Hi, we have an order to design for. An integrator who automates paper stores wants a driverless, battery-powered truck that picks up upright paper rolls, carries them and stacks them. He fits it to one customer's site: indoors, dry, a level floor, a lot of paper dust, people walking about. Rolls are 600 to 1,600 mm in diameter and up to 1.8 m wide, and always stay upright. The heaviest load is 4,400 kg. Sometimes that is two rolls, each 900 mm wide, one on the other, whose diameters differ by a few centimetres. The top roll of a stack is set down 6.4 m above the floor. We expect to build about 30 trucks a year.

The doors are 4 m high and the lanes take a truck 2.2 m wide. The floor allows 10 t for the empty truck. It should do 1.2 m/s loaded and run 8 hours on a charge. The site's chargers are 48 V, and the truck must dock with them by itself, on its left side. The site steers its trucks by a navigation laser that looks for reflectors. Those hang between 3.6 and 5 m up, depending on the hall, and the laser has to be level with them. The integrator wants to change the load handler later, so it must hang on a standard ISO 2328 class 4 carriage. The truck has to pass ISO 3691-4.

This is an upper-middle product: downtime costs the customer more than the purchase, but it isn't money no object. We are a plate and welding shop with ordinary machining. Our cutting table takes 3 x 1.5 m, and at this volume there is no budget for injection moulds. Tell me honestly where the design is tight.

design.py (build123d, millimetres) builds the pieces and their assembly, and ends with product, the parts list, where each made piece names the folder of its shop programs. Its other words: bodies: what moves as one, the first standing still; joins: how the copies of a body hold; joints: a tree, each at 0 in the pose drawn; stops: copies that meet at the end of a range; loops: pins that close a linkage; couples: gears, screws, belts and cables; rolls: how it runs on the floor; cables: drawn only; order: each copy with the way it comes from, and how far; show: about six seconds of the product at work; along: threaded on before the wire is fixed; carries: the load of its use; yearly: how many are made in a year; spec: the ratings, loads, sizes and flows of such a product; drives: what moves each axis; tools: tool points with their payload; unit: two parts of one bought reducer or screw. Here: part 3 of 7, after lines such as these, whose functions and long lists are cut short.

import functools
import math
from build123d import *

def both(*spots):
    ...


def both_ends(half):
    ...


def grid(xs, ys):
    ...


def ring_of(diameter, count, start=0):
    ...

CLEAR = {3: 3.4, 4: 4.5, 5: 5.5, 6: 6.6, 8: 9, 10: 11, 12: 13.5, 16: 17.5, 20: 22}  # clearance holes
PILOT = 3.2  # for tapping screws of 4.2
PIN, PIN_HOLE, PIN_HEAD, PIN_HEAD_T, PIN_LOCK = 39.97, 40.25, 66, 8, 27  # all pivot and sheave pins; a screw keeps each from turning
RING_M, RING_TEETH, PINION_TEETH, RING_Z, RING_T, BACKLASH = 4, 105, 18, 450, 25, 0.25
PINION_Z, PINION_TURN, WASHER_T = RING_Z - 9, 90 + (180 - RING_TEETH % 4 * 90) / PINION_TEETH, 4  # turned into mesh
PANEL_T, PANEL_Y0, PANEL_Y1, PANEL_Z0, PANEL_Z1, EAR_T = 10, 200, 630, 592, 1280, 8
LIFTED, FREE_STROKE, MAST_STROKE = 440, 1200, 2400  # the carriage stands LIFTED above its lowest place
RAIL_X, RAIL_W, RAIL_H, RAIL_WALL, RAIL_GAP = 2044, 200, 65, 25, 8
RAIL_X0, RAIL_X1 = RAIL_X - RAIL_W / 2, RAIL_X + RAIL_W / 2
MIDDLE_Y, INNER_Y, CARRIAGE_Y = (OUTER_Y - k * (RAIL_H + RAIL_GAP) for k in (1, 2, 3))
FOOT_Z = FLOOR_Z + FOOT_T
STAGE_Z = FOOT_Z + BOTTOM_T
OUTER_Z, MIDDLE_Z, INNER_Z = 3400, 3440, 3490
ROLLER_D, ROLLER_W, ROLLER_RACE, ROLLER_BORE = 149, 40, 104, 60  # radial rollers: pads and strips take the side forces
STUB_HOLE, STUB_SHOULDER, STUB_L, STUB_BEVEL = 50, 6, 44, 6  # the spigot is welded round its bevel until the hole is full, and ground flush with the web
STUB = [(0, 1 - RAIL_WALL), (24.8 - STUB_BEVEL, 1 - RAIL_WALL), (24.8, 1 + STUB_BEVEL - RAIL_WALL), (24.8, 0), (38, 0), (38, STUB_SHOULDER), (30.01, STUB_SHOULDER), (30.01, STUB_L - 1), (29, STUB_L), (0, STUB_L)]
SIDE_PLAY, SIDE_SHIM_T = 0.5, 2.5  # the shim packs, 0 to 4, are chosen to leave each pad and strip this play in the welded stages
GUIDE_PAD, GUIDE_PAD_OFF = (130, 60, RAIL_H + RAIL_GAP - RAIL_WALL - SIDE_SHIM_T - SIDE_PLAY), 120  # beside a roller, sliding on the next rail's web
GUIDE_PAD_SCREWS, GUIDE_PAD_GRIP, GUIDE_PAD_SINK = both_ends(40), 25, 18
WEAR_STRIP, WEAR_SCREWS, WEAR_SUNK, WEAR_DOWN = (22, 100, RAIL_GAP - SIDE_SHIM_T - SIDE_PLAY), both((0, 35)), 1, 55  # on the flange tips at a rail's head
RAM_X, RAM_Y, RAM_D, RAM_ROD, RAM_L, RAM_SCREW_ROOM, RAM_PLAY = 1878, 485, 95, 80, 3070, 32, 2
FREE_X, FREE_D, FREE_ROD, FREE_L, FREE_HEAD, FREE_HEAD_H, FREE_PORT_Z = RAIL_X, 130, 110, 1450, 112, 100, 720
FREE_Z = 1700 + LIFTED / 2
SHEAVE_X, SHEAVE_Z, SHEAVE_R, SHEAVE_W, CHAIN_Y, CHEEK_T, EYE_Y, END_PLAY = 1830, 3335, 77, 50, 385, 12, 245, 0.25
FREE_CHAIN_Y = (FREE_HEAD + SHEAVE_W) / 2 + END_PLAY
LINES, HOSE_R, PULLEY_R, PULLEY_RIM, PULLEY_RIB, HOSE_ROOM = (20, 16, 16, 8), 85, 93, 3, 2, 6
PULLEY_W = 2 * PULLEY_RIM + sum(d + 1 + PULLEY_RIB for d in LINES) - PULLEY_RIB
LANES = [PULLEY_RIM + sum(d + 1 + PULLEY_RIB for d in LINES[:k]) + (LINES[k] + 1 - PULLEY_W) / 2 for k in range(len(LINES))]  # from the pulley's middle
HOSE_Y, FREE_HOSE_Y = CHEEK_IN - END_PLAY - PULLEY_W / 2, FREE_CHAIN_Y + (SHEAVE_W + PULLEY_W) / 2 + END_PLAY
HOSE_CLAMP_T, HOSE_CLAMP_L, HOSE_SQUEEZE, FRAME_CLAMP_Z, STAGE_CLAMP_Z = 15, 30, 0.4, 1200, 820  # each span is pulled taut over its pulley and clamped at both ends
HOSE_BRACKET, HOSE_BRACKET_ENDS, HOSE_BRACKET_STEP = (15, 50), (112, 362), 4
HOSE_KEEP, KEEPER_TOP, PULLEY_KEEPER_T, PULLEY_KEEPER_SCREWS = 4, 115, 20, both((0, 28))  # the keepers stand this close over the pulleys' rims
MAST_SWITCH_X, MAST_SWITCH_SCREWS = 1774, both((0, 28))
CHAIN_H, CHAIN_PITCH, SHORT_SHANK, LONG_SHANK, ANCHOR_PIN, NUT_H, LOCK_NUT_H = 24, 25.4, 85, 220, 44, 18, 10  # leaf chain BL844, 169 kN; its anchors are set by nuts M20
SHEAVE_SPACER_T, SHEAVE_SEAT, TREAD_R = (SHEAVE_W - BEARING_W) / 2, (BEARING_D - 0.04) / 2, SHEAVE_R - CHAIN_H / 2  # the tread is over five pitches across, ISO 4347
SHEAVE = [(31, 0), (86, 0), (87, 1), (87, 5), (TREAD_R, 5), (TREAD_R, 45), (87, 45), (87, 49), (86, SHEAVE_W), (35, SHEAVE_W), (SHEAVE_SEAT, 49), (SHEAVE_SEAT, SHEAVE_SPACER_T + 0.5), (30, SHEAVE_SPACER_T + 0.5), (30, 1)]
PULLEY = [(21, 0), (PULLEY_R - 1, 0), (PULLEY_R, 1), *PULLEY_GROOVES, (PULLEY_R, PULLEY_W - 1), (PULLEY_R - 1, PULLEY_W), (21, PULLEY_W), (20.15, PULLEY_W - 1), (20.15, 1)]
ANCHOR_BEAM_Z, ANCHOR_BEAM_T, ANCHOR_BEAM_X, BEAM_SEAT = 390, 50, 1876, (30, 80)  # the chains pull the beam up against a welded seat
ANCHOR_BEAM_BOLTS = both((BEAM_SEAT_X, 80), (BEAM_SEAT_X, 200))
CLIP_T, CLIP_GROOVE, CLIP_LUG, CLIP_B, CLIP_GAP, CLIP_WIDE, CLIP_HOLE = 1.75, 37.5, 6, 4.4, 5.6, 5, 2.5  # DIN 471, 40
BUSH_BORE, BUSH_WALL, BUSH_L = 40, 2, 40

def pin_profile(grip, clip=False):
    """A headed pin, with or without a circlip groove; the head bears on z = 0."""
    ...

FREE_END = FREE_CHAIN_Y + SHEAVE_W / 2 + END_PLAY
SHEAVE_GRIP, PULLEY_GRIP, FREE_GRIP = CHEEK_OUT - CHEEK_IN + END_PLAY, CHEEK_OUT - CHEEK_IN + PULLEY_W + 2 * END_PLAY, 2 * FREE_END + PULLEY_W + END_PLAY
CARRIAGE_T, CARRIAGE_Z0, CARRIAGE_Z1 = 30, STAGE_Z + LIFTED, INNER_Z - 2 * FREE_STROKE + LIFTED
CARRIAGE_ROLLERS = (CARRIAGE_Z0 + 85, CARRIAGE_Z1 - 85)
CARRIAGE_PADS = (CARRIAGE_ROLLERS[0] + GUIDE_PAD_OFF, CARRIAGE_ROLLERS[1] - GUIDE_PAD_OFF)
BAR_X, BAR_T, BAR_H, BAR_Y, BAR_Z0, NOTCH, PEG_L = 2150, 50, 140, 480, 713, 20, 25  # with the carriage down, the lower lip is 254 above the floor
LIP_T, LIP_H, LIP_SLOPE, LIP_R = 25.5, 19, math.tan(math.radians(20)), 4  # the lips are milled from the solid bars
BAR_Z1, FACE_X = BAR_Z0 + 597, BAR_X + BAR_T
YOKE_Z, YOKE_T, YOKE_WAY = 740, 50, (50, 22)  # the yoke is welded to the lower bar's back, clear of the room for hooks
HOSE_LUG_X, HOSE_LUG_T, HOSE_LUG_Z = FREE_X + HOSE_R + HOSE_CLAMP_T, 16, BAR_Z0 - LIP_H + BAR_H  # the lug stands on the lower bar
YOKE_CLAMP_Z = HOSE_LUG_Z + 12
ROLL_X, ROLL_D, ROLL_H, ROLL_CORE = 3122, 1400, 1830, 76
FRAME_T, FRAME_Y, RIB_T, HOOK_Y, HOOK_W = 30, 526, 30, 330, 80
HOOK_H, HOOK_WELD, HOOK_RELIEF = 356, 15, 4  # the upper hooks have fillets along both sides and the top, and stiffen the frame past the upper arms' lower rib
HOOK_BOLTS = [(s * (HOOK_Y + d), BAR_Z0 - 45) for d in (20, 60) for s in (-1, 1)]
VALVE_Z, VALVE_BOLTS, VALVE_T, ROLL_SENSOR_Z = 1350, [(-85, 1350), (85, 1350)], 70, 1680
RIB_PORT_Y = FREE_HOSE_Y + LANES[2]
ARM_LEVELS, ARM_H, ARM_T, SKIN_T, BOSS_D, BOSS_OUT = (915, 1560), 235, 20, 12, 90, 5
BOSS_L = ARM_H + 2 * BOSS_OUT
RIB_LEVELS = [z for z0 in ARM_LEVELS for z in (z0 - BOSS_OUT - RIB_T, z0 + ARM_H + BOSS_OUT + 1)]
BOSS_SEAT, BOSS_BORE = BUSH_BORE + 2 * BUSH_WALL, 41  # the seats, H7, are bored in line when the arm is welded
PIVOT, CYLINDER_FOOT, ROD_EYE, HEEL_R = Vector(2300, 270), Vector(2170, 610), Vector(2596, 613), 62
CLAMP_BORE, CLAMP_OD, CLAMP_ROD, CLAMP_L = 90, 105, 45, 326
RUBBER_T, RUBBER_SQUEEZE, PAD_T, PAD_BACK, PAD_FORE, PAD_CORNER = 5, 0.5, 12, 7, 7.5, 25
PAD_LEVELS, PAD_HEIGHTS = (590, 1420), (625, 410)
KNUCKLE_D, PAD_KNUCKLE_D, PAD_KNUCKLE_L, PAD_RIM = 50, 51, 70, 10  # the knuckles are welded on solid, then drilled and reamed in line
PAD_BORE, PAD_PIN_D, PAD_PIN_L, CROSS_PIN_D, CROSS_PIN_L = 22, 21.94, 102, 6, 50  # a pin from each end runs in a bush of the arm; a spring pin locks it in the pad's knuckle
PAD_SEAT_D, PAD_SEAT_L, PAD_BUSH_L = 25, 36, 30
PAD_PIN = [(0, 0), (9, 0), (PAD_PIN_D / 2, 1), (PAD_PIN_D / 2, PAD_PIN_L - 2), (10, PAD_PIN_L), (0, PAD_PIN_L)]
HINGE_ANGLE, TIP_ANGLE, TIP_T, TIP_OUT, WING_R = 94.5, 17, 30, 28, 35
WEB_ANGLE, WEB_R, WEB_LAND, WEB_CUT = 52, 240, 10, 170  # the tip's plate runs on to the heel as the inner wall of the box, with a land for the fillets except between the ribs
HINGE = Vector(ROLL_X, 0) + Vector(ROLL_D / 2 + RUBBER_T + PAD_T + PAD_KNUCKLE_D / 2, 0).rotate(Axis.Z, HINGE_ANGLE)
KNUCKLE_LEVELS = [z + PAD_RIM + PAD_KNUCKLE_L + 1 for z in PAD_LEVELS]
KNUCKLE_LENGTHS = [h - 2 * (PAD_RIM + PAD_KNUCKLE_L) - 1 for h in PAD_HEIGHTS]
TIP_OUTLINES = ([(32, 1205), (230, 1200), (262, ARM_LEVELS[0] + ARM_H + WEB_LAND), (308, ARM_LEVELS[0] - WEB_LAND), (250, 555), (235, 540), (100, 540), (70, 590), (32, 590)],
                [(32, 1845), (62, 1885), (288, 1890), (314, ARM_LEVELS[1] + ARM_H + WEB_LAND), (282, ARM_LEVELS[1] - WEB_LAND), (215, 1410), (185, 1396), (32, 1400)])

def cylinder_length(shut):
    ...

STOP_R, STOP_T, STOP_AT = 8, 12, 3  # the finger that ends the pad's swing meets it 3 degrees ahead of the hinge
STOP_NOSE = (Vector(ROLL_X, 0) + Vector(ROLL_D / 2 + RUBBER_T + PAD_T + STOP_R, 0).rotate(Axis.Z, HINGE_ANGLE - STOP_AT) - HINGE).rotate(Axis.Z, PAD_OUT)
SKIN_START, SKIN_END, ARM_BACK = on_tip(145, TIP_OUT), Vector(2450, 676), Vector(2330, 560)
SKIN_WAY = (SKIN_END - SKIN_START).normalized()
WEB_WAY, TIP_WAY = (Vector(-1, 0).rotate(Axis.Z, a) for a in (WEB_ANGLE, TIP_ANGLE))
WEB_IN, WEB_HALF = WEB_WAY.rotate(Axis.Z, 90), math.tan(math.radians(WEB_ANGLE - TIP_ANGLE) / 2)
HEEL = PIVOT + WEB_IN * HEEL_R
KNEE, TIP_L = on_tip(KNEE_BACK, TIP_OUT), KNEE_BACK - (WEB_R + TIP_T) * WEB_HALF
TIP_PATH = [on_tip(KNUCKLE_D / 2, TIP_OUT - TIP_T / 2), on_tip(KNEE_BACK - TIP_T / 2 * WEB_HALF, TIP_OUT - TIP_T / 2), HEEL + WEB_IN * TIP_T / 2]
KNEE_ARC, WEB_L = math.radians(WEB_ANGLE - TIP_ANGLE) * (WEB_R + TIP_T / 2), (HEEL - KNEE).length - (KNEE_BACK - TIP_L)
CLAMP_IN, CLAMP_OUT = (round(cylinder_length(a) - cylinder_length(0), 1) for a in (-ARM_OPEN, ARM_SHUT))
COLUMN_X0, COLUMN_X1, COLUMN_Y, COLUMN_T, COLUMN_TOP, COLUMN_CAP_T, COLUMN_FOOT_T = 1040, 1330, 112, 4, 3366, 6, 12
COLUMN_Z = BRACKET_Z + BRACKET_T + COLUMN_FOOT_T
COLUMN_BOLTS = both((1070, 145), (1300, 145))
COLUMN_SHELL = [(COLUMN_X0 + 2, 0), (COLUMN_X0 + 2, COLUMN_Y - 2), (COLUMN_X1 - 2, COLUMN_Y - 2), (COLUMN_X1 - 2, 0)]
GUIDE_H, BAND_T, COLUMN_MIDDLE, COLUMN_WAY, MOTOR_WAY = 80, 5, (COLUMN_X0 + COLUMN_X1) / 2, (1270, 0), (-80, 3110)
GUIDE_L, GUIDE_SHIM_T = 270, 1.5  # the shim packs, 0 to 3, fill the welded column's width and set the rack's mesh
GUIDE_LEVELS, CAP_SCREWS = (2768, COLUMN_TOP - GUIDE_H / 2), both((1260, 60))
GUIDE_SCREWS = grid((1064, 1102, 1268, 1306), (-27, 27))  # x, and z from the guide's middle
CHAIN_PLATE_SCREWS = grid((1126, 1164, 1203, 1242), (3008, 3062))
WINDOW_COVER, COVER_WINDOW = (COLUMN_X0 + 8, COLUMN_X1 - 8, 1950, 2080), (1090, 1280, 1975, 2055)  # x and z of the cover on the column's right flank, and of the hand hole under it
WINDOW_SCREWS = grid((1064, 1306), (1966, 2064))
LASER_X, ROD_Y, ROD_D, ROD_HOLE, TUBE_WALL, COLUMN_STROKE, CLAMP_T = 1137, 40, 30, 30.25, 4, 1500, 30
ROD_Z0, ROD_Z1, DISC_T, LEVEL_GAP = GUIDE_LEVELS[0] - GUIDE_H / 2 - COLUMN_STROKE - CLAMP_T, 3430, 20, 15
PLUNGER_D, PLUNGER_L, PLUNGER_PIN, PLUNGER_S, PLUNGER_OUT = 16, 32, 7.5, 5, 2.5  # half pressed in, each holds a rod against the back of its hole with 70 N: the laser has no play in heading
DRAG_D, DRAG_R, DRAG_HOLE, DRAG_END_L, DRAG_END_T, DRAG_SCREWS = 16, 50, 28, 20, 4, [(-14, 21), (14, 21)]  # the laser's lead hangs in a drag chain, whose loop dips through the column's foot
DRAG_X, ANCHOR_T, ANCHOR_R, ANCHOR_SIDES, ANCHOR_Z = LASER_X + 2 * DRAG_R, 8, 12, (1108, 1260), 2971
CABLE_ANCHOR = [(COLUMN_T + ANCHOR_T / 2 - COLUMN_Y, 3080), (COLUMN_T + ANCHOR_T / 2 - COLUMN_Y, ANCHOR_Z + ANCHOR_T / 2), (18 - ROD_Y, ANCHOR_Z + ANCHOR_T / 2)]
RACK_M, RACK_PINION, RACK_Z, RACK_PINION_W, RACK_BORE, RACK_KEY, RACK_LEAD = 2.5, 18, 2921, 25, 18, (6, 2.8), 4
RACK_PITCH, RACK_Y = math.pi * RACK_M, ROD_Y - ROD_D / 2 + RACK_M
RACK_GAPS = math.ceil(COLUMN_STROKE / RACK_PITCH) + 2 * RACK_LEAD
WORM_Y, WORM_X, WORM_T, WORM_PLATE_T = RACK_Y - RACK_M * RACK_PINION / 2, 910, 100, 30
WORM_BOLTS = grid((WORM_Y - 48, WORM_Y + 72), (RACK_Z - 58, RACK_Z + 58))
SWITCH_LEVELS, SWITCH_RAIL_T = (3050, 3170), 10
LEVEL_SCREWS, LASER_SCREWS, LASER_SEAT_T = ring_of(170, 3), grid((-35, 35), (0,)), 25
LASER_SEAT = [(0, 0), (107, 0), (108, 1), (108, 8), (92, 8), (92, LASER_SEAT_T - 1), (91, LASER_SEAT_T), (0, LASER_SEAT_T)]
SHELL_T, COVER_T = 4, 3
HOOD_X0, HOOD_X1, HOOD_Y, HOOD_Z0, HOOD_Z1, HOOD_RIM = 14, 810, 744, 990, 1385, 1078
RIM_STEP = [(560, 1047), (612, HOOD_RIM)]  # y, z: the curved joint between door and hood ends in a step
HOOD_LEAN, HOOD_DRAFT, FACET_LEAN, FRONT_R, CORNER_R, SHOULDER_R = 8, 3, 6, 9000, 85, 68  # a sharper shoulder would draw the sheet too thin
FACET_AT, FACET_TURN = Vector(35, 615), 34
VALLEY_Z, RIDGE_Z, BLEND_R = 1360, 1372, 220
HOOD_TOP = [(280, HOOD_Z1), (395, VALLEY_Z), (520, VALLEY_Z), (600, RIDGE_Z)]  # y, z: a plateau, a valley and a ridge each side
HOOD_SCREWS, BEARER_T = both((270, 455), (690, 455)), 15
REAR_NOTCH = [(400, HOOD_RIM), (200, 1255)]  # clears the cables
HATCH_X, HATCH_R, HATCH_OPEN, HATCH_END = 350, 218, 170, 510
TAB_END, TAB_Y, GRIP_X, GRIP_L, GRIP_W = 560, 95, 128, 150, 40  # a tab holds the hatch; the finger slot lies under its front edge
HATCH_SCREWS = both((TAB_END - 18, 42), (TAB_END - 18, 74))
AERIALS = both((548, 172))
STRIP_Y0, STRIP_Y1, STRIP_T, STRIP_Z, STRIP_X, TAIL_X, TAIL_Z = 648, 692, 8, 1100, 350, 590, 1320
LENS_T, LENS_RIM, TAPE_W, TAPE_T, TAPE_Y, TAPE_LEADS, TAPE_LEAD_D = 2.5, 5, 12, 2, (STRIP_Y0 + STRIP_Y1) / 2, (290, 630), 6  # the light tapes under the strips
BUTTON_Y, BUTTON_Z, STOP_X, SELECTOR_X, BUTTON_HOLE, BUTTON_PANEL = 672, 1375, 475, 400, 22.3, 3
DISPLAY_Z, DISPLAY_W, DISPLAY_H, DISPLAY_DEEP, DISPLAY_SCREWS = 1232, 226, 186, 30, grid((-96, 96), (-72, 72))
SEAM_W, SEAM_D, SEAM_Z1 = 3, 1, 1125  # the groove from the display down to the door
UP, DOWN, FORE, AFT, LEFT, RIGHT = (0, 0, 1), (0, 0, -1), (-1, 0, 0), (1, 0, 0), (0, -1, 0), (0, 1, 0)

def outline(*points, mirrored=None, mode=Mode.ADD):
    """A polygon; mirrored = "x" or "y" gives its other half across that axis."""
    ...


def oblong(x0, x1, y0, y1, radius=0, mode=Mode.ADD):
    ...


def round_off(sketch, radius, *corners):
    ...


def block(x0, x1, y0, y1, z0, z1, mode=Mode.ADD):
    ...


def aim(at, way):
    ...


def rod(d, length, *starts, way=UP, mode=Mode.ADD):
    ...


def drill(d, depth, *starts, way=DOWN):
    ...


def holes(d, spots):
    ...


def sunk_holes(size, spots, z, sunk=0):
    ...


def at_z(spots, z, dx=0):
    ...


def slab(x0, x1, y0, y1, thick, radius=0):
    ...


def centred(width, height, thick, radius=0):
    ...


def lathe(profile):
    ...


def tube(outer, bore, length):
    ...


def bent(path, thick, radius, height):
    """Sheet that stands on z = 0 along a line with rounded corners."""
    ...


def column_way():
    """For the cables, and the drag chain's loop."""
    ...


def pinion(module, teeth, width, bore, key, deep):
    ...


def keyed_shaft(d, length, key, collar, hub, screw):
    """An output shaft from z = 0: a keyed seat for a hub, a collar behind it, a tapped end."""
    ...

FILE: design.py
def make_beam_seat():
    with BuildPart() as seat:
        add(slab(-BEAM_SEAT[0] / 2, BEAM_SEAT[0] / 2, -BEAM_SEAT[1] / 2, BEAM_SEAT[1] / 2, 2 * INNER_Y - 20))
        drill(CLEAR[12], BEAM_SEAT[1], *[(0, BEAM_SEAT[1] / 2, INNER_Y - 10 - y) for _, y in ANCHOR_BEAM_BOLTS], way=LEFT)
    return seat.part


def make_anchor_beam():
    with BuildPart() as beam:
        with BuildSketch():
            outline((ANCHOR_BEAM_X, MIDDLE_Y + 3), (RAIL_X0 - 6, MIDDLE_Y + 3), (RAIL_X0 - 6, INNER_Y - 4), (RAIL_X0, INNER_Y - 10), (RAIL_X0, CARRIAGE_Y - 5), (RAIL_X0 + 14, CARRIAGE_Y - 19), mirrored="x")
        extrude(amount=ANCHOR_BEAM_T)
        holes(CLEAR[20], both((SHEAVE_X + SHEAVE_R, CHAIN_Y)))
        drill(12, 36, *at_z(ANCHOR_BEAM_BOLTS, ANCHOR_BEAM_T))
    return beam.part


def make_roller_stub():
    return lathe(STUB)


def make_chain_sheave():
    return lathe(SHEAVE)


def make_sheave_spacer():
    return tube(50, PIN_HOLE, SHEAVE_SPACER_T)


def make_hose_pulley():
    return lathe(PULLEY)


def make_pin(grip, clip=False):
    with BuildPart() as pin:
        add(lathe(pin_profile(grip, clip)))
        drill(CLEAR[6], PIN_HEAD_T, (PIN_LOCK, 0, 0))
    return pin.part


def make_crosshead_pin():  # held by a set screw
    return lathe(pin_profile(FREE_GRIP, True))


def make_mast_roller():  # the outer ring
    r, w = ROLLER_RACE / 2, ROLLER_W
    return lathe([(r - 6, 0), (ROLLER_D / 2 - 1, 0), (ROLLER_D / 2, 1), (ROLLER_D / 2, w - 1), (ROLLER_D / 2 - 1, w), (r - 6, w), (r - 6, w - 6), (r, w - 6), (r, 6), (r - 6, 6)])


def make_roller_hub():  # the inner ring, with its rollers as one band
    r, w, bore = ROLLER_RACE / 2 - 0.03, ROLLER_W, ROLLER_BORE / 2
    return lathe([(bore + 1, 0), (r - 7, 0), (r - 7, 6.05), (r, 6.05), (r, w - 6.05), (r - 7, w - 6.05), (r - 7, w), (bore + 1, w), (bore, w - 1), (bore, 1)])


def make_guide_pad():
    with BuildPart() as pad:
        add(centred(*GUIDE_PAD))
        with Locations(*at_z(GUIDE_PAD_SCREWS, GUIDE_PAD[2])):
            CounterBoreHole(CLEAR[8] / 2, GUIDE_PAD_SINK / 2, GUIDE_PAD[2] - GUIDE_PAD_GRIP)
    return pad.part


def make_pad_shim():
    with BuildPart() as shim:
        add(centred(*GUIDE_PAD[:2], SIDE_SHIM_T, 3))
        holes(CLEAR[8], GUIDE_PAD_SCREWS)
    return shim.part


def make_wear_strip():
    with BuildPart() as strip:
        add(centred(*WEAR_STRIP, 3))
        sunk_holes(5, WEAR_SCREWS, WEAR_STRIP[2], WEAR_SUNK)
    return strip.part


def make_strip_shim():
    with BuildPart() as shim:
        add(centred(*WEAR_STRIP[:2], SIDE_SHIM_T, 3))
        holes(CLEAR[5], WEAR_SCREWS)
    return shim.part


def clamp_screws(first):
    return [(LANES[first] - LINES[first] / 2 - 9, 0), (LANES[-1] + LINES[-1] / 2 + 9, 0)]


def make_hose_clamp(first):  # one half, for the lines from this one on; x runs across the lanes
    (x0, _), (x1, _) = clamp_screws(first)
    with BuildPart() as half:
        add(slab(x0 - 8.5, x1 + 8.5, -HOSE_CLAMP_L / 2, HOSE_CLAMP_L / 2, HOSE_CLAMP_T, 3))
        for lane, d in zip(LANES[first:], LINES[first:]):
            drill(d - HOSE_SQUEEZE, HOSE_CLAMP_L, (lane, -HOSE_CLAMP_L / 2, HOSE_CLAMP_T), way=RIGHT)
        holes(CLEAR[6], clamp_screws(first))
    return half.part


def make_hose_bracket(milled=True):  # z runs across the truck to the left; its end is relieved where it passes the middle rail
    (wide, high), (y0, y1) = HOSE_BRACKET, HOSE_BRACKET_ENDS
    with BuildPart() as bar:
        add(centred(wide, high, y1 - y0))
        drill(6, wide, *[(-wide / 2, 0, y1 - middle - y) for middle, first in ((HOSE_Y, 0), (FREE_HOSE_Y, 1)) for y, _ in clamp_screws(first)], way=AFT)
        if milled:
            block(wide / 2 - HOSE_BRACKET_STEP, wide / 2, -high / 2, high / 2, 0, y1 - INNER_Y, Mode.SUBTRACT)
    return bar.part


def make_hose_guard():  # keeps the lines in the middle stage's pulley
    return centred(50, PULLEY_W - 2 * PULLEY_RIM, MIDDLE_Z - SHEAVE_Z - PULLEY_R - HOSE_KEEP)


def make_pulley_keeper():  # keeps chains and lines on the crosshead; y and z from its pin
    under, end = PULLEY_R + HOSE_KEEP, FREE_HOSE_Y + PULLEY_W / 2
    with BuildPart() as keeper:
        with BuildSketch() as flat:
            oblong(-45, 45, FREE_HEAD_H / 2, under)
            oblong(-FREE_END, end, under, KEEPER_TOP)
            round_off(flat, 5, (-45, under), (45, under))
        extrude(amount=PULLEY_KEEPER_T)
        drill(CLEAR[8], KEEPER_TOP - FREE_HEAD_H / 2, *[(y, KEEPER_TOP, PULLEY_KEEPER_T / 2) for _, y in PULLEY_KEEPER_SCREWS], way=LEFT)
    return keeper.part


def make_mast_switch():  # looks toward +x, at the middle stage's foot
    with BuildPart() as switch:
        block(-12, 12, -36, 36, 0, EAR_T)
        block(-33, 33, -20, 20, 0, 40)
        holes(CLEAR[5], MAST_SWITCH_SCREWS)
    return switch.part


def ram_barrel(outer, length, shaft, stroke):
    top = length - 70
    with BuildPart() as barrel:
        rod(outer, length)
        drill(shaft + 5, stroke + 60, (0, 0, top))
        drill(shaft - 10, top - 50, (0, 0, top))
        drill(shaft + 0.2, 70, (0, 0, length))
        drill(16, 30, way=UP)
    return barrel.part


def ram_rod(barrel, shaft, stroke, out, end):
    piston = barrel - 130 - stroke + out
    with BuildPart() as ram:
        rod(shaft + 4.8, 60, (0, 0, piston))
        rod(shaft, end - piston, (0, 0, piston))
    return ram.part


def make_lift_barrel():
    return ram_barrel(RAM_D, RAM_L, RAM_ROD, MAST_STROKE)


def make_lift_rod():
    with BuildPart() as ram:
        add(ram_rod(RAM_L, RAM_ROD, MAST_STROKE, 0, MIDDLE_Z - FOOT_Z))
        drill(12, 36, *at_z(both_ends(18), MIDDLE_Z - FOOT_Z))
    return ram.part


def make_free_barrel():
    return ram_barrel(FREE_D, FREE_L, FREE_ROD, FREE_STROKE)


def make_free_rod():
    head = FREE_Z - STAGE_Z
    with BuildPart() as ram:
        add(ram_rod(FREE_L, FREE_ROD, FREE_STROKE, LIFTED / 2, head))
        with Locations((0, 0, head)):
            Box(FREE_HEAD, FREE_HEAD, FREE_HEAD_H)
        drill(40, FREE_HEAD, (0, FREE_HEAD / 2, head), way=LEFT)
        drill(8, FREE_HEAD_H / 2, (0, 0, head + FREE_HEAD_H / 2))
        drill(8, 22, *at_z(PULLEY_KEEPER_SCREWS, head + FREE_HEAD_H / 2))
    return ram.part


def make_chain_anchor(shank):
    with BuildPart() as anchor:
        block(-16, 16, -20, 20, 0, 60)
        for y in (-9, 9):
            block(-16, 16, y - 4.3, y + 4.3, 22, 60, Mode.SUBTRACT)  # each slot takes two of the chain's inner plates
        rod(9.5, 40, (0, -20, ANCHOR_PIN), way=RIGHT)
        rod(20, shank, way=DOWN)
    return anchor.part


def make_bush(bore, outer, length):
    with BuildPart() as bush:
        add(tube(outer, bore, length))
        chamfer(bush.edges().filter_by(GeomType.CIRCLE), 0.4)
    return bush.part


def make_circlip():
    inner, across = CLIP_GROOVE / 2, (CLIP_GAP + CLIP_WIDE) / 2
    with BuildPart() as ring:
        with BuildSketch():
            with Locations((0, 0.2 * CLIP_B)):
                Circle(inner + 0.8 * CLIP_B)
            with Locations((-across, -0.6 * inner), (across, -0.6 * inner)):
                Rectangle(CLIP_WIDE, inner + CLIP_LUG, align=(Align.CENTER, Align.MAX))
            Circle(inner + CLIP_LUG, mode=Mode.INTERSECT)
            Circle(inner, mode=Mode.SUBTRACT)
            Rectangle(CLIP_GAP, inner + 2 * CLIP_LUG, align=(Align.CENTER, Align.MAX), mode=Mode.SUBTRACT)
        extrude(amount=CLIP_T)
        down = math.sqrt((inner + CLIP_LUG - CLIP_HOLE) ** 2 - across**2)
        holes(CLIP_HOLE, [(-across, -down), (across, -down)])
    return ring.part


# Carriage and clamp

def make_carriage_plate():
    with BuildPart() as plate:
        add(slab(RAIL_X0 + 22, BAR_X, CARRIAGE_Z0, CARRIAGE_Z1, CARRIAGE_T, 15))
        holes(STUB_HOLE, grid((RAIL_X,), CARRIAGE_ROLLERS))
        holes(8, grid([RAIL_X + x for x, _ in GUIDE_PAD_SCREWS], CARRIAGE_PADS))
    return plate.part


def make_carriage_yoke():
    with BuildPart() as yoke:
        with BuildSketch():
            oblong(FREE_X + 30, BAR_X, CARRIAGE_T - CARRIAGE_Y, CARRIAGE_Y - CARRIAGE_T)
            with Locations((FREE_X, 0)):
                Circle(FREE_D / 2 + 16, mode=Mode.SUBTRACT)
            with Locations((FREE_X + HOSE_R, FREE_HOSE_Y + (LANES[1] - LINES[1] / 2 + LANES[3] + LINES[3] / 2) / 2)):
                SlotOverall(*YOKE_WAY, rotation=90, mode=Mode.SUBTRACT)  # for the clamp's lines
        extrude(amount=YOKE_T)
        holes(CLEAR[20], both((FREE_X + SHEAVE_R, FREE_CHAIN_Y)))
    return yoke.part


def make_hose_lug():
    (y0, _), (y1, _) = screws = [(FREE_HOSE_Y + y, YOKE_CLAMP_Z) for y, _ in clamp_screws(1)]
    with BuildPart() as lug:
        add(slab(y0 - 12, y1 + 12, HOSE_LUG_Z, YOKE_CLAMP_Z + 18, HOSE_LUG_T))
        holes(6, screws)
    return lug.part


def make_carriage_bar():  # its lip is at +y
    face, top, root = BAR_T / 2, BAR_H / 2, (BAR_T / 2 - LIP_T - LIP_H * LIP_SLOPE, BAR_H / 2 - LIP_H)
    with BuildPart() as bar:
        with BuildSketch() as end:
            outline((-face, -top), (face, -top), (face, top), (face - LIP_T, top), root, (-face, root[1]))
            round_off(end, LIP_R, root)
        extrude(amount=2 * BAR_Y)
        block(-face, face, root[1], top, BAR_Y - NOTCH / 2, BAR_Y + NOTCH / 2, Mode.SUBTRACT)
    return bar.part


def make_clamp_frame():
    low = BAR_Z0 - 75
    with BuildPart() as plate:
        with BuildSketch():
            outline((220, BAR_Z0), (270, low), (460, low), (FRAME_Y, BAR_Z0), (FRAME_Y, RIB_LEVELS[-1] + RIB_T + 15), mirrored="y")
            for z in ARM_LEVELS:
                for s in (-1, 1):
                    oblong(s * 70, s * 220, z + 45, z + ARM_H - 45, 40, Mode.SUBTRACT)
        extrude(amount=FRAME_T)
        holes(CLEAR[16], HOOK_BOLTS)
        holes(10, VALVE_BOLTS)
        holes(6, [(0, ROLL_SENSOR_Z + d) for d in (-40, 40)])
    return plate.part


def make_clamp_rib():
    face, (x, y, _) = FACE_X + FRAME_T, CYLINDER_FOOT
    with BuildPart() as rib:
        with BuildSketch() as flat:
            outline((face, FRAME_Y + 3), (x - 5, y - 48), (x - 48, y - 48), (x - 48, y + 48), (x + 95, y + 48), (PIVOT.X + 68, PIVOT.Y + 40), mirrored="x")
            round_off(flat, 36, *both((x - 48, y - 48), (x - 48, y + 48), (x + 95, y + 48), (PIVOT.X + 68, PIVOT.Y + 40)))
        extrude(amount=RIB_T)
        holes(PIN_HOLE, both((PIVOT.X, PIVOT.Y), (x, y)))
        holes(6, both((PIVOT.X + PIN_LOCK, PIVOT.Y), (x + PIN_LOCK, y)))
        holes(74, both((face + 55, RIB_PORT_Y)))
    return rib.part


def hook(bar, s, play, *back):
    """Reaches over the lip of the upper bar (s = 1) or under that of the lower; back gives x and height of its outer corners."""
    lip, seat = FACE_X - LIP_T - 0.5, LIP_H + play
    with BuildPart() as jaw:
        with BuildSketch():
            outline(*[(x, bar + s * z) for x, z in ((BAR_X, 3), (lip - (seat - 3) * LIP_SLOPE, 3), (lip, seat), (FACE_X, seat), *back, (BAR_X, 62))])
            with Locations((lip + 1, bar + s * seat)):
                Circle(HOOK_RELIEF, mode=Mode.SUBTRACT)
        extrude(amount=HOOK_W)
    return jaw.part


def make_upper_hook():
    return hook(BAR_Z1, 1, 0, (FACE_X, LIP_H + HOOK_H), (FACE_X - HOOK_WELD - 5, LIP_H + HOOK_H))


def make_lower_hook():
    with BuildPart() as jaw:
        add(hook(BAR_Z0, -1, 1, (FACE_X, 75)))
        drill(16, 36, *[(FACE_X, z, y - HOOK_Y) for y, z in HOOK_BOLTS if y > 0], way=FORE)
    return jaw.part


def make_centre_peg():
    return slab(-9, 9, -9, 9, PEG_L)


def make_roll_sensor():
    with BuildPart() as sensor:
        block(-15, 15, -50, 50, 0, EAR_T)
        block(-15, 15, -28, 28, 0, 70)
        holes(CLEAR[6], both((0, 40)))
    return sensor.part


def make_arm_plate():  # its inner edge lies on the tip's plate from end to end
    heel = lambda a: PIVOT + Vector(HEEL_R, 0).rotate(Axis.Z, a)
    out = Vector(SKIN_WAY.Y, -SKIN_WAY.X) * SKIN_T
    with BuildPart() as plate:
        with BuildSketch():
            with BuildLine():
                FilletPolyline(HEEL, KNEE, SKIN_START, radius=WEB_R + TIP_T)
                Polyline(SKIN_START, SKIN_START + out, SKIN_END + out, ARM_BACK, heel(165))
                ThreePointArc(heel(165), heel(240), HEEL)
            make_face()
        extrude(amount=ARM_T, dir=UP)
        holes(BOSS_D + 0.3, [PIVOT])
        holes(PIN_HOLE, [ROD_EYE])
        holes(6, [ROD_EYE - Vector(PIN_LOCK, 0)])
    return plate.part


def boss_profile(seat):
    end = [(BOSS_BORE / 2, BUSH_L + 1), (seat / 2, BUSH_L + 1), (seat / 2, 1 + (BOSS_SEAT - seat) / 2), (BOSS_SEAT / 2 + 1, 0), (BOSS_D / 2 - 1, 0), (BOSS_D / 2, 1)]
    return end[3:] + [(r, BOSS_L - z) for r, z in end[::-1]] + end[:3]


def make_arm_boss():
    return lathe(boss_profile(BOSS_SEAT))


def make_arm_skin():
    return slab(0, (SKIN_END - SKIN_START).length, ARM_T, ARM_H - ARM_T, SKIN_T)


def tip_blank(level):
    """The tip's plate before it is rolled: x runs back from the hinge, y is the height."""
    z0, z1, wings = KNUCKLE_LEVELS[level], KNUCKLE_LEVELS[level] + KNUCKLE_LENGTHS[level], TIP_OUTLINES[level]
    low, high, edge, end = ARM_LEVELS[level] - WEB_LAND, ARM_LEVELS[level] + ARM_H + WEB_LAND, wings[0][0], TIP_L + KNEE_ARC + WEB_L
    k = [z for _, z in wings].index(low)
    with BuildSketch() as flat:
        outline((edge, z0), (KNUCKLE_D / 2, z0 + 7), (KNUCKLE_D / 2, z1 - 7), (edge, z1), *wings[:k], (end, high), (end, low), *wings[k:])
        round_off(flat, WING_R, *wings[k - 1:k + 1])
    return flat.sketch


def heel_cuts(level, end):
    """Take the lands off the plate from its heel, which lies at x = end."""
    lands = ((ARM_LEVELS[level], -WEB_LAND), (ARM_LEVELS[level] + ARM_H, WEB_LAND))
    with BuildSketch() as cuts:
        for z, land in lands:
            outline((end, z), (end, z + land), (end - WEB_CUT, z + land), (end - WEB_CUT + 4 * WEB_LAND, z))
    return cuts.sketch


def make_arm_tip(level, s):  # one rolled plate from the pad's knuckle to the heel
    blank, cuts = tip_blank(level), heel_cuts(level, 0)
    with BuildPart() as tip:
        add(bent(TIP_PATH, TIP_T, WEB_R, ROLL_H + LIFTED))
        with BuildSketch(Plane(HINGE, x_dir=TIP_WAY, z_dir=TIP_WAY.rotate(Axis.Z, -90))):
            add(blank)
        extrude(amount=WEB_L, both=True, mode=Mode.INTERSECT)
        with BuildSketch(Plane(HEEL, x_dir=WEB_WAY, z_dir=-WEB_IN)):
            add(cuts)
        extrude(amount=-TIP_T, mode=Mode.SUBTRACT)
        if s < 0:
            mirror(about=Plane.XZ, mode=Mode.REPLACE)
    return tip.part


def make_arm_knuckle(level):
    with BuildPart() as knuckle:
        rod(KNUCKLE_D, KNUCKLE_LENGTHS[level])
        for z, way in ((0, UP), (KNUCKLE_LENGTHS[level], DOWN)):
            with Locations(aim((0, 0, z), -Vector(way))):
                CounterSinkHole(PAD_SEAT_D / 2, PAD_SEAT_D / 2 + 1.5, PAD_SEAT_L, 90)
    return knuckle.part


def make_pad_stop():
    with BuildPart() as finger:
        with BuildSketch():
            with Locations((STOP_NOSE.length / 2, 0)):
                SlotCenterToCenter(STOP_NOSE.length, 2 * STOP_R)
            Circle(KNUCKLE_D / 2, mode=Mode.SUBTRACT)
        extrude(amount=STOP_T)
    return finger.part


def make_pad_knuckle():
    with BuildPart() as knuckle:
        add(tube(PAD_KNUCKLE_D, PAD_BORE, PAD_KNUCKLE_L))
        drill(CROSS_PIN_D, PAD_KNUCKLE_D, (0, PAD_KNUCKLE_D / 2, PAD_KNUCKLE_L / 2), way=LEFT)
    return knuckle.part

def make_pad_pin():
    with BuildPart() as pin:
        add(lathe(PAD_PIN))
        drill(CROSS_PIN_D, PAD_BORE, (0, PAD_BORE / 2, PAD_KNUCKLE_L / 2), way=LEFT)
    return pin.part


def make_spring_pin():
    with BuildPart() as pin:
        Cylinder(CROSS_PIN_D / 2, CROSS_PIN_L)
        chamfer(pin.edges().filter_by(GeomType.CIRCLE), 0.7)
        holes(CROSS_PIN_D - 2.4, [(0, 0)])
        block(-0.5, 0.5, -CROSS_PIN_D, 0, -CROSS_PIN_L, CROSS_PIN_L, Mode.SUBTRACT)
    return pin.part


def shell_round_roll(radius, thick, height):
    with BuildPart() as pad:
        with BuildSketch(Plane.XZ):
            oblong(radius, radius + thick, 0, height)
        revolve(axis=Axis.Z, revolution_arc=PAD_BACK + PAD_FORE)
        fillet([e for e in pad.edges() if abs(e.length - thick) < 0.01], PAD_CORNER)
    return pad.part


def make_pad(level):
    return shell_round_roll(ROLL_D / 2 + RUBBER_T, PAD_T, PAD_HEIGHTS[level])


def make_pad_face(level):
    return shell_round_roll(ROLL_D / 2, RUBBER_T, PAD_HEIGHTS[level])


def make_clamp_barrel():  # along x from its foot's eye, about its middle height
    with BuildPart() as barrel:
        rod(68, BOSS_L, (0, 0, -BOSS_L / 2))
        rod(CLAMP_OD, CLAMP_L - 28, (28, 0, 0), way=AFT)
        block(50, 120, -22, 22, 46, 77)  # check valve
        drill(CLAMP_BORE, 35 + CLAMP_OUT - CLAMP_IN, (45, 0, 0), way=AFT)
        drill(CLAMP_ROD + 0.2, 60, (CLAMP_L, 0, 0), way=FORE)
        holes(40, [(0, 0)])
    return barrel.part


def make_clamp_rod():
    eye, piston, long = cylinder_length(0), 45 - CLAMP_IN, ARM_H - 2 * ARM_T - 2
    with BuildPart() as ram:
        rod(CLAMP_BORE - 0.2, 35, (piston, 0, 0), way=AFT)
        rod(CLAMP_ROD, eye - piston, (piston, 0, 0), way=AFT)
        rod(68, long, (eye, 0, -long / 2))
        holes(40, [(eye, 0)])
    return ram.part


def make_paper_roll():
    return tube(ROLL_D + 2 * RUBBER_SQUEEZE, ROLL_CORE, ROLL_H)


# Laser column

def make_column_foot():
    with BuildPart() as plate:
        add(slab(COLUMN_X0 - 20, COLUMN_X1 + 20, -170, 170, COLUMN_FOOT_T, 10))
        holes(CLEAR[12], COLUMN_BOLTS)
        extrude(column_way(), amount=COLUMN_FOOT_T, dir=UP, mode=Mode.SUBTRACT)
        holes(8, [(LASER_X, 0)])
    return plate.part


def column_path(s):
    return [(x, s * y) for x, y in COLUMN_SHELL]


def make_column_shell(s):
    with BuildPart() as shell:
        with Locations((0, 0, COLUMN_Z)):
            add(bent(column_path(s), COLUMN_T, COLUMN_T, COLUMN_TOP - COLUMN_Z))
        drill(CLEAR[6], COLUMN_T, *[(x, s * COLUMN_Y, z + d) for x, d in GUIDE_SCREWS for z in GUIDE_LEVELS], way=(0, -s, 0))
        drill(60, COLUMN_T, (COLUMN_X0, WORM_Y, RACK_Z), way=AFT)
        if s < 0:
            drill(CLEAR[6], COLUMN_T, *[(x, -COLUMN_Y, z) for x, z in CHAIN_PLATE_SCREWS], way=RIGHT)
            drill(16, COLUMN_T, *[(COLUMN_X0, -ROD_Y, z) for z in SWITCH_LEVELS], way=AFT)
            drill(30, COLUMN_T, (COLUMN_X0, *MOTOR_WAY), way=AFT)
        else:
            with BuildSketch(Plane.XZ.offset(-COLUMN_Y)):
                oblong(*COVER_WINDOW, 15)
            extrude(amount=COLUMN_T, mode=Mode.SUBTRACT)
            drill(4, COLUMN_T, *[(x, COLUMN_Y, z) for x, z in WINDOW_SCREWS], way=LEFT)
    return shell.part


def make_grommet(hole, bore, wall):
    r = hole / 2
    return lathe([(bore / 2, -4), (r + 4, -4), (r + 4, 0), (r, 0), (r, wall), (r + 4, wall), (r + 2, wall + 4), (bore / 2, wall + 4)])


def make_column_cap():
    with BuildPart() as cap:
        add(slab(COLUMN_X0, COLUMN_X1, -COLUMN_Y, COLUMN_Y, COLUMN_CAP_T, 8))
        holes(ROD_D + 4, both((LASER_X, ROD_Y)))
        holes(CLEAR[6], CAP_SCREWS)
    return cap.part


def make_guide_block():
    half_x, half_y = GUIDE_L / 2, COLUMN_Y - COLUMN_T - GUIDE_SHIM_T
    with BuildPart() as guide:
        add(slab(COLUMN_MIDDLE - half_x, COLUMN_MIDDLE + half_x, -half_y, half_y, GUIDE_H))
        holes(ROD_HOLE, both((LASER_X, ROD_Y)))
        holes(50, [COLUMN_WAY])
        holes(DRAG_HOLE, [(DRAG_X, -ROD_Y)])
        drill(PLUNGER_D, LASER_X - COLUMN_MIDDLE + half_x, *at_z(both((COLUMN_MIDDLE - half_x, ROD_Y)), GUIDE_H / 2), way=AFT)
        drill(6, 20, *at_z(CAP_SCREWS, GUIDE_H))
        for s in (-1, 1):
            drill(6, 22, *[(x, s * half_y, GUIDE_H / 2 + d) for x, d in GUIDE_SCREWS], way=(0, -s, 0))
    return guide.part


def make_guide_shim():
    with BuildPart() as shim:
        add(slab(COLUMN_MIDDLE - GUIDE_L / 2, COLUMN_MIDDLE + GUIDE_L / 2, -GUIDE_H / 2, GUIDE_H / 2, GUIDE_SHIM_T, 3))
        holes(8, GUIDE_SCREWS)
    return shim.part


def make_guide_band():
    with BuildPart() as band:
        add(slab(COLUMN_X0 - BAND_T, COLUMN_X1, -GUIDE_H / 2, GUIDE_H / 2, BAND_T, 1))
        holes(CLEAR[6], GUIDE_SCREWS)
    return band.part


def make_front_band():  # carries the band across the column's front, and straps the seam
    return centred(2 * COLUMN_Y - 1, GUIDE_H, BAND_T, 1)


def make_column_cover():
    with BuildPart() as cover:
        add(slab(*WINDOW_COVER, BAND_T, 6))
        holes(CLEAR[4], WINDOW_SCREWS)
    return cover.part


def make_plunger_body():  # its nose lies on z = 0
    with BuildPart() as body:
        rod(PLUNGER_D, PLUNGER_L, way=DOWN)
        chamfer(body.edges().filter_by(GeomType.CIRCLE), 1.6)
        drill(PLUNGER_PIN + 0.1, 2.4)
        drill(10, 22, (0, 0, -2.4))  # room for the spring
        with BuildSketch(Plane.XY.offset(-PLUNGER_L)):
            RegularPolygon(2.5, 6, major_radius=False)
        extrude(amount=5, mode=Mode.SUBTRACT)
    return body.part


def make_plunger_pin():  # its tip lies on z = 0
    with BuildPart() as pin:
        rod(PLUNGER_PIN, PLUNGER_S + 2.4, way=DOWN)
        fillet(pin.edges().sort_by(Axis.Z)[-1], 3)
        rod(9.8, 3.2, (0, 0, -PLUNGER_S - 2.4), way=DOWN)
    return pin.part


def drag_screws(x):
    return [(x + u, -ROD_Y - v) for u, v in DRAG_SCREWS]


def make_cable_anchor():  # drawn in y and z; its length runs along the truck, and the drag chain hangs from its tab
    (y, _), (_, z), _ = CABLE_ANCHOR
    with BuildPart() as anchor:
        with Locations((0, 0, ANCHOR_SIDES[0])):
            add(bent(CABLE_ANCHOR, ANCHOR_T, ANCHOR_R, ANCHOR_SIDES[1] - ANCHOR_SIDES[0]))
        block(-COLUMN_Y, 0, ANCHOR_Z, z + ANCHOR_T / 2 + ANCHOR_R, ANCHOR_SIDES[0], 2 * DRAG_X - ANCHOR_SIDES[1], Mode.SUBTRACT)
        drill(6, ANCHOR_T, *[(y - ANCHOR_T / 2, z, x) for x, z in CHAIN_PLATE_SCREWS], way=AFT)
        drill(4, ANCHOR_T, *[(y, ANCHOR_Z, x) for x, y in drag_screws(DRAG_X)], way=RIGHT)
        drill(12, ANCHOR_T, (-ROD_Y, ANCHOR_Z, DRAG_X), way=RIGHT)
    return anchor.part


def make_drag_end():  # its flange lies on z = 0
    with BuildPart() as end:
        add(slab(-20, 20, -10, 28, DRAG_END_T, 4))
        add(centred(DRAG_D + 3, DRAG_D + 3, DRAG_END_L, 2))
        holes(10, [(0, 0)])
        holes(CLEAR[4], DRAG_SCREWS)
    return end.part


def make_worm_plate():
    with BuildPart() as plate:
        add(slab(WORM_Y - 70, WORM_Y + 92, RACK_Z - 75, RACK_Z + 75, WORM_PLATE_T, 8))
        holes(60, [(WORM_Y, RACK_Z)])
        holes(6, WORM_BOLTS)
    return plate.part


def make_switch_rail():
    with BuildPart() as plate:
        add(slab(-ROD_Y - 18, -ROD_Y + 18, SWITCH_LEVELS[0] - 35, SWITCH_LEVELS[1] + 35, SWITCH_RAIL_T, 4))
        holes(12, grid((-ROD_Y,), SWITCH_LEVELS))
    return plate.part


def make_limit_switch():  # reads a hole in the tube at each end of the stroke
    with BuildPart() as switch:
        rod(12, LASER_X - ROD_D / 2 - 2 - COLUMN_X0 + SWITCH_RAIL_T, way=DOWN)
        with BuildSketch():
            RegularPolygon(8.5, 6, major_radius=False)
        extrude(amount=5)
        rod(12, 20)
    return switch.part


def make_worm_gearmotor():  # about the output's axis z, from the front face; y is up
    with BuildPart() as motor:
        add(slab(-60, 84, -70, 70, 14, 12))
        add(slab(-52, 80, -62, 62, WORM_T, 30))
        with Locations((0, 0, WORM_T - 14)):
            add(slab(-60, 84, -70, 70, 14, 12))
        rod(108, 6, way=DOWN)
        drill(76, 3, (0, 0, -6), way=UP)
        rod(48, 8, way=DOWN)
        drill(6, 10, *at_z(ring_of(92, 8, 22.5), -6), way=UP)  # the output flange's spare holes
        for y in (-34, 0, 34):
            block(-58, -50, y - 2.5, y + 2.5, 14, WORM_T - 14)  # ribs
        for d, y0, y1 in ((70, 60, 80), (122, 80, 90), (102, 90, 300), (116, 300, 385), (122, 385, 452)):
            rod(d, y1 - y0, (50, y0, 50), way=RIGHT)
        fillet(motor.edges().group_by(Axis.Y)[-1], 18)  # fan cowl
        drill(4, 2, *[(50 + u, 452, 50 + v) for u, v in ring_of(30, 6) + ring_of(52, 10) + ring_of(74, 14)], way=LEFT)  # its vents
        block(-56, 0, 300, 375, 12, 88)  # terminal box
        with BuildSketch(Plane.YZ.offset(-62)):  # its lid
            oblong(298, 377, 10, 90, 6)
        extrude(amount=6)
        rod(7, 2, *[(-62, y, z) for y, z in grid((306, 369), (18, 82))], way=FORE)  # the lid's screws
        drill(6.6, 8, *[(-60, y, z) for y, z in grid((-42, 42), (7, WORM_T - 7))], way=AFT)  # the housing's foot holes
        rod(14, 5, (-14, 328, 12), (-14, 355, 12), way=DOWN)  # its blanking plugs
        rod(22, 22, (-36, 278, 50), way=RIGHT)
        holes(RACK_BORE + 0.1, [(0, 0)])
        spots = [(y - WORM_Y, z - RACK_Z) for y, z in WORM_BOLTS]
        drill(CLEAR[6], WORM_T, *at_z(spots, 0), way=UP)
    return motor.part


def make_worm_output():
    return keyed_shaft(RACK_BORE, LASER_X + RACK_PINION_W / 2 - WORM_X + 20, RACK_KEY[0], 25, RACK_PINION_W, 6)


def make_rack_pinion():
    return pinion(RACK_M, RACK_PINION, RACK_PINION_W, RACK_BORE, *RACK_KEY)


def make_pinion_washer():
    return tube(25, CLEAR[6], WASHER_T)


def rack_gaps():
    """The middle of each gap; a tooth stands opposite the pinion's gap."""
    return [RACK_Z + RACK_PITCH * (RACK_LEAD - 0.5 - k) for k in range(RACK_GAPS)]


def make_round_rack():  # its teeth look toward -y
    slope, pitch_y = math.tan(math.radians(20)), RACK_Y - ROD_Y
    half = lambda y: (RACK_PITCH + BACKLASH) / 4 + (pitch_y - y) * slope
    with BuildPart() as rack:
        rod(ROD_D, ROD_Z1 - ROD_Z0, (0, 0, ROD_Z0))
        with BuildSketch(Plane.YZ):
            tip, root = pitch_y - 1.2 * RACK_M, pitch_y + 1.25 * RACK_M
            comb = [(y, z + s * half(y)) for z in rack_gaps() for y, s in ((tip, 1), (root, 1), (root, -1), (tip, -1))]
            outline(*comb, (-ROD_D, comb[-1][1]), (-ROD_D, comb[0][1]))
        extrude(amount=ROD_D, both=True, mode=Mode.SUBTRACT)
    return rack.part


def make_cable_tube():
    with BuildPart() as pipe:
        with Locations((0, 0, ROD_Z0)):
            add(tube(ROD_D, ROD_D - 2 * TUBE_WALL, ROD_Z1 - ROD_Z0))
        drill(12, ROD_D / 2, *[(-ROD_D / 2, 0, z) for z in (SWITCH_LEVELS[1], SWITCH_LEVELS[0] - COLUMN_STROKE)], way=AFT)
    return pipe.part


def rod_seats(thick, reach):
    holes(ROD_HOLE, both((0, ROD_Y)))
    for s in (-1, 1):
        drill(8, reach - ROD_Y, (0, s * reach, thick / 2), way=(0, -s, 0))


def make_rod_clamp():
    with BuildPart() as clamp:
        add(slab(-25, 25, -75, 75, CLAMP_T))
        rod_seats(CLAMP_T, 75)
        drill(4, 14, *at_z(drag_screws(0), 0), way=UP)
    return clamp.part


def make_head_disc():
    with BuildPart() as disc:
        with BuildSketch():
            Circle(105)
            Rectangle(220, 160, mode=Mode.INTERSECT)
        extrude(amount=DISC_T)
        rod_seats(DISC_T, 80)
        holes(CLEAR[6], LEVEL_SCREWS)
    return disc.part


def make_level_spacer():
    return tube(15, CLEAR[6], LEVEL_GAP)


def make_laser_seat():
    with BuildPart() as seat:
        add(lathe(LASER_SEAT))
        drill(6, 18, *at_z(LEVEL_SCREWS, 0), way=UP)
        holes(CLEAR[5], LASER_SCREWS)
        holes(16, [(0, -ROD_Y)])
    return seat.part


def make_laser_base():
    with BuildPart() as base:
        add(slab(-53, 53, -53, 53, 22, 25))
        drill(5, 12, *at_z(LASER_SCREWS, 0), way=UP)
    return base.part


def make_laser_body():
    with BuildPart() as body:
        with Locations((0, 0, 22)):
            add(slab(-51, 51, -51, 51, 32, 28))
        chamfer(body.edges().group_by(Axis.Z)[-1], 8)
    return body.part


def make_laser_window():
    return lathe([(0, 54), (31, 54), (33, 104), (40, 104), (40, 110), (0, 110)])


def make_buffer():
    with BuildPart() as buffer:
        rod(40, ROD_Z0 - COLUMN_Z)
        rod(8, 10, way=DOWN)
    return buffer.part


# Covers. Each shape is built for an inset: 0 is the outside, the wall's thickness the forming tool

def lean(degrees):
    return math.tan(math.radians(degrees))


def facet_normal(s):
    return Vector(-1, 0).rotate(Axis.Z, -s * FACET_TURN)


@functools.cache
def hood_shape(inset):
    z0 = HOOD_Z0 - 60
    tilted = lambda way, degrees: (Vector(way) + Vector(0, 0, lean(degrees))).normalized()
    walls = [((HOOD_X1, 0, HOOD_Z0), AFT, HOOD_DRAFT), *(((0, s * (HOOD_Y + 4), HOOD_Z0), (0, s, 0), HOOD_DRAFT) for s in (-1, 1)),
             *(((FACET_AT.X, s * FACET_AT.Y, HOOD_RIM - 30), facet_normal(s), FACET_LEAN) for s in (-1, 1))]
    with BuildPart() as hood:
        with BuildSketch(Plane.YZ) as crown:
            outline(*HOOD_TOP, (900, RIDGE_Z), (900, z0), mirrored="y")
            round_off(crown, BLEND_R, *[(s * y, z) for y, z in HOOD_TOP for s in (-1, 1)])
            if inset:
                offset(amount=-inset, kind=Kind.INTERSECTION)
        extrude(amount=900, both=True)
        with BuildSketch(Plane((HOOD_X0, 0, HOOD_Z0), x_dir=RIGHT, z_dir=(lean(HOOD_LEAN), 0, 1))):
            with Locations((0, -FRONT_R)):
                Circle(FRONT_R - inset)
        extrude(amount=900, both=True, mode=Mode.INTERSECT)
        for at, way, degrees in walls:
            split(bisect_by=Plane(at, z_dir=tilted(way, degrees)).offset(-inset), keep=Keep.BOTTOM)
        fillet([e for e in hood.edges() if abs((e @ 0).Z - (e @ 1).Z) > 100], CORNER_R - inset)
        fillet([e for e in hood.edges() if (e @ 0.5).Z > VALLEY_Z - 10 and (e.length < 600 or abs((e @ 0.5).Y) > 700)], SHOULDER_R - inset)
    return hood.part


def rim_outline(drop):
    """All that lies above the joint between door and hood, drawn in y and z."""
    (y0, z0), (y1, z1) = ((y, z - drop) for y, z in RIM_STEP)
    with BuildSketch() as room:
        with BuildLine():
            ThreePointArc((-y0, z0), (0, HOOD_Z0 - drop), (y0, z0))
            Polyline((-y0, z0), (-y1, z1), (-800, z1), (-800, 1500), (800, 1500), (800, z1), (y1, z1), (y0, z0))
        make_face()
        round_off(room, 20, (-y0, z0), (y0, z0))
    return room.sketch


def above_rim(drop):
    return Solid.extrude((Plane.YZ * rim_outline(drop)).face(), Vector(900, 0, 0))


def display_plane():
    """On the hood's front: x across, y up, z outward."""
    return Plane((HOOD_X0 + (DISPLAY_Z - HOOD_Z0) * lean(HOOD_LEAN), 0, DISPLAY_Z), x_dir=LEFT, z_dir=(-1, 0, lean(HOOD_LEAN)))


def display_cut_plane():
    return Plane(display_plane().origin, x_dir=LEFT, z_dir=(-1, 0, -lean(HOOD_DRAFT)))


def display_opening():
    return RectangleRounded(DISPLAY_W + 3, DISPLAY_H + 3, 20)


def button_opening(s):
    return Pos((STOP_X + SELECTOR_X) / 2, s * BUTTON_Y) * RectangleRounded(STOP_X - SELECTOR_X + 38, 38, 12)


def finger_slot():
    return Pos(GRIP_X, 0) * RectangleRounded(GRIP_W, GRIP_L, 12)


def seam_plane():
    """The floor of the groove below the display."""
    return display_plane().offset(-SEAM_D)


def seam_outline():
    z0, z1 = ((z - DISPLAY_Z) / math.cos(math.radians(HOOD_LEAN)) for z in (HOOD_Z0 - 6, SEAM_Z1))
    return Pos(0, (z0 + z1) / 2) * SlotOverall(z1 - z0, SEAM_W, rotation=90)


def make_hood():
    openings = [Pos(HATCH_X, 0) * Circle(HATCH_OPEN), finger_slot(), button_opening(-1), button_opening(1)]
    window, seam = display_opening(), seam_outline()
    with BuildPart() as hood:
        add(hood_shape(0))
        add(hood_shape(SHELL_T), mode=Mode.SUBTRACT)
        add(above_rim(0), mode=Mode.INTERSECT)
        with BuildSketch(Plane.YZ.offset(HOOD_X1 / 2)):
            outline((800, 900), (800, HOOD_RIM), *REAR_NOTCH, mirrored="y")
        extrude(amount=HOOD_X1, mode=Mode.SUBTRACT)
        with BuildSketch(Plane.XY.offset(HOOD_Z1 - 45)):
            add(openings)
        extrude(amount=50, mode=Mode.SUBTRACT)
        with BuildSketch(display_cut_plane()):
            add(window)
        extrude(amount=40, both=True, mode=Mode.SUBTRACT)
        with BuildSketch(seam_plane()):
            add(seam)
        extrude(amount=5, mode=Mode.SUBTRACT)
        for d, spots in ((CLEAR[6], HOOD_SCREWS), (PILOT, HATCH_SCREWS), (10.5, AERIALS), (TAPE_LEAD_D, both(*grid(TAPE_LEADS, (TAPE_Y,))))):
            drill(d, 40, *at_z(spots, HOOD_Z1))
    return hood.part


def make_hatch():
    with BuildPart() as hatch:
        with BuildSketch() as flat:
            with Locations((HATCH_X, 0)):
                Circle(HATCH_R)
            oblong(0, HATCH_END, -HATCH_R - 5, HATCH_R + 5, mode=Mode.INTERSECT)
            fillet(flat.vertices().group_by(Axis.X)[-1], 50)
            oblong(HATCH_X, TAB_END, -TAB_Y, TAB_Y, 6)
        extrude(amount=SHELL_T)
        holes(4.5, HATCH_SCREWS)
    return hatch.part


def shoulder_span(s, tail, y0, y1, inset, mode):
    """The room of a front or tail strip, less an inset at both ends."""
    x0, x1, z0 = (TAIL_X + inset, 900, TAIL_Z) if tail else (0, STRIP_X - inset, STRIP_Z)
    block(x0, x1, s * y0, s * y1, z0 + inset, 1500, mode)


def make_signal_strip(s, tail=False):  # thin over its light tape, where it glows
    with BuildPart() as room:
        add(hood_shape(LENS_T - STRIP_T))
        shoulder_span(s, tail, TAPE_Y - TAPE_W / 2 - 1, TAPE_Y + TAPE_W / 2 + 1, LENS_RIM, Mode.INTERSECT)
    with BuildPart() as lens:
        add(hood_shape(-STRIP_T))
        shoulder_span(s, tail, STRIP_Y0, STRIP_Y1, 0, Mode.INTERSECT)
        add(hood_shape(-0.2), mode=Mode.SUBTRACT)
        add(room.part, mode=Mode.SUBTRACT)
    return lens.part


def make_light_tape(s, tail=False):
    with BuildPart() as tape:
        add(hood_shape(-0.2 - TAPE_T))
        shoulder_span(s, tail, TAPE_Y - TAPE_W / 2, TAPE_Y + TAPE_W / 2, 2 * LENS_RIM, Mode.INTERSECT)
        add(hood_shape(-0.2), mode=Mode.SUBTRACT)
    return tape.part


def make_button_pod():  # the left one; turned about, it is the right one
    middle, half = (STOP_X + SELECTOR_X) / 2, (STOP_X - SELECTOR_X) / 2
    with BuildPart() as pod:
        with BuildSketch(Plane((middle, -BUTTON_Y, BUTTON_Z))):
            RectangleRounded(2 * half + 62, 50, 16)
        extrude(amount=-30)
        add(hood_shape(-0.2), mode=Mode.SUBTRACT)
        with BuildSketch(Plane((middle, -BUTTON_Y, BUTTON_Z - BUTTON_PANEL))):
            RectangleRounded(2 * half + 38, 38, 12)
        extrude(amount=-30, mode=Mode.SUBTRACT)
        drill(BUTTON_HOLE, BUTTON_PANEL, *[(x, -BUTTON_Y, BUTTON_Z) for x in (STOP_X, SELECTOR_X)])
    return pod.part


def make_button_body():
    with BuildPart() as body:
        rod(29.5, 8)
        rod(22, 13, way=DOWN)
        rod(20, 47, way=DOWN)
    return body.part
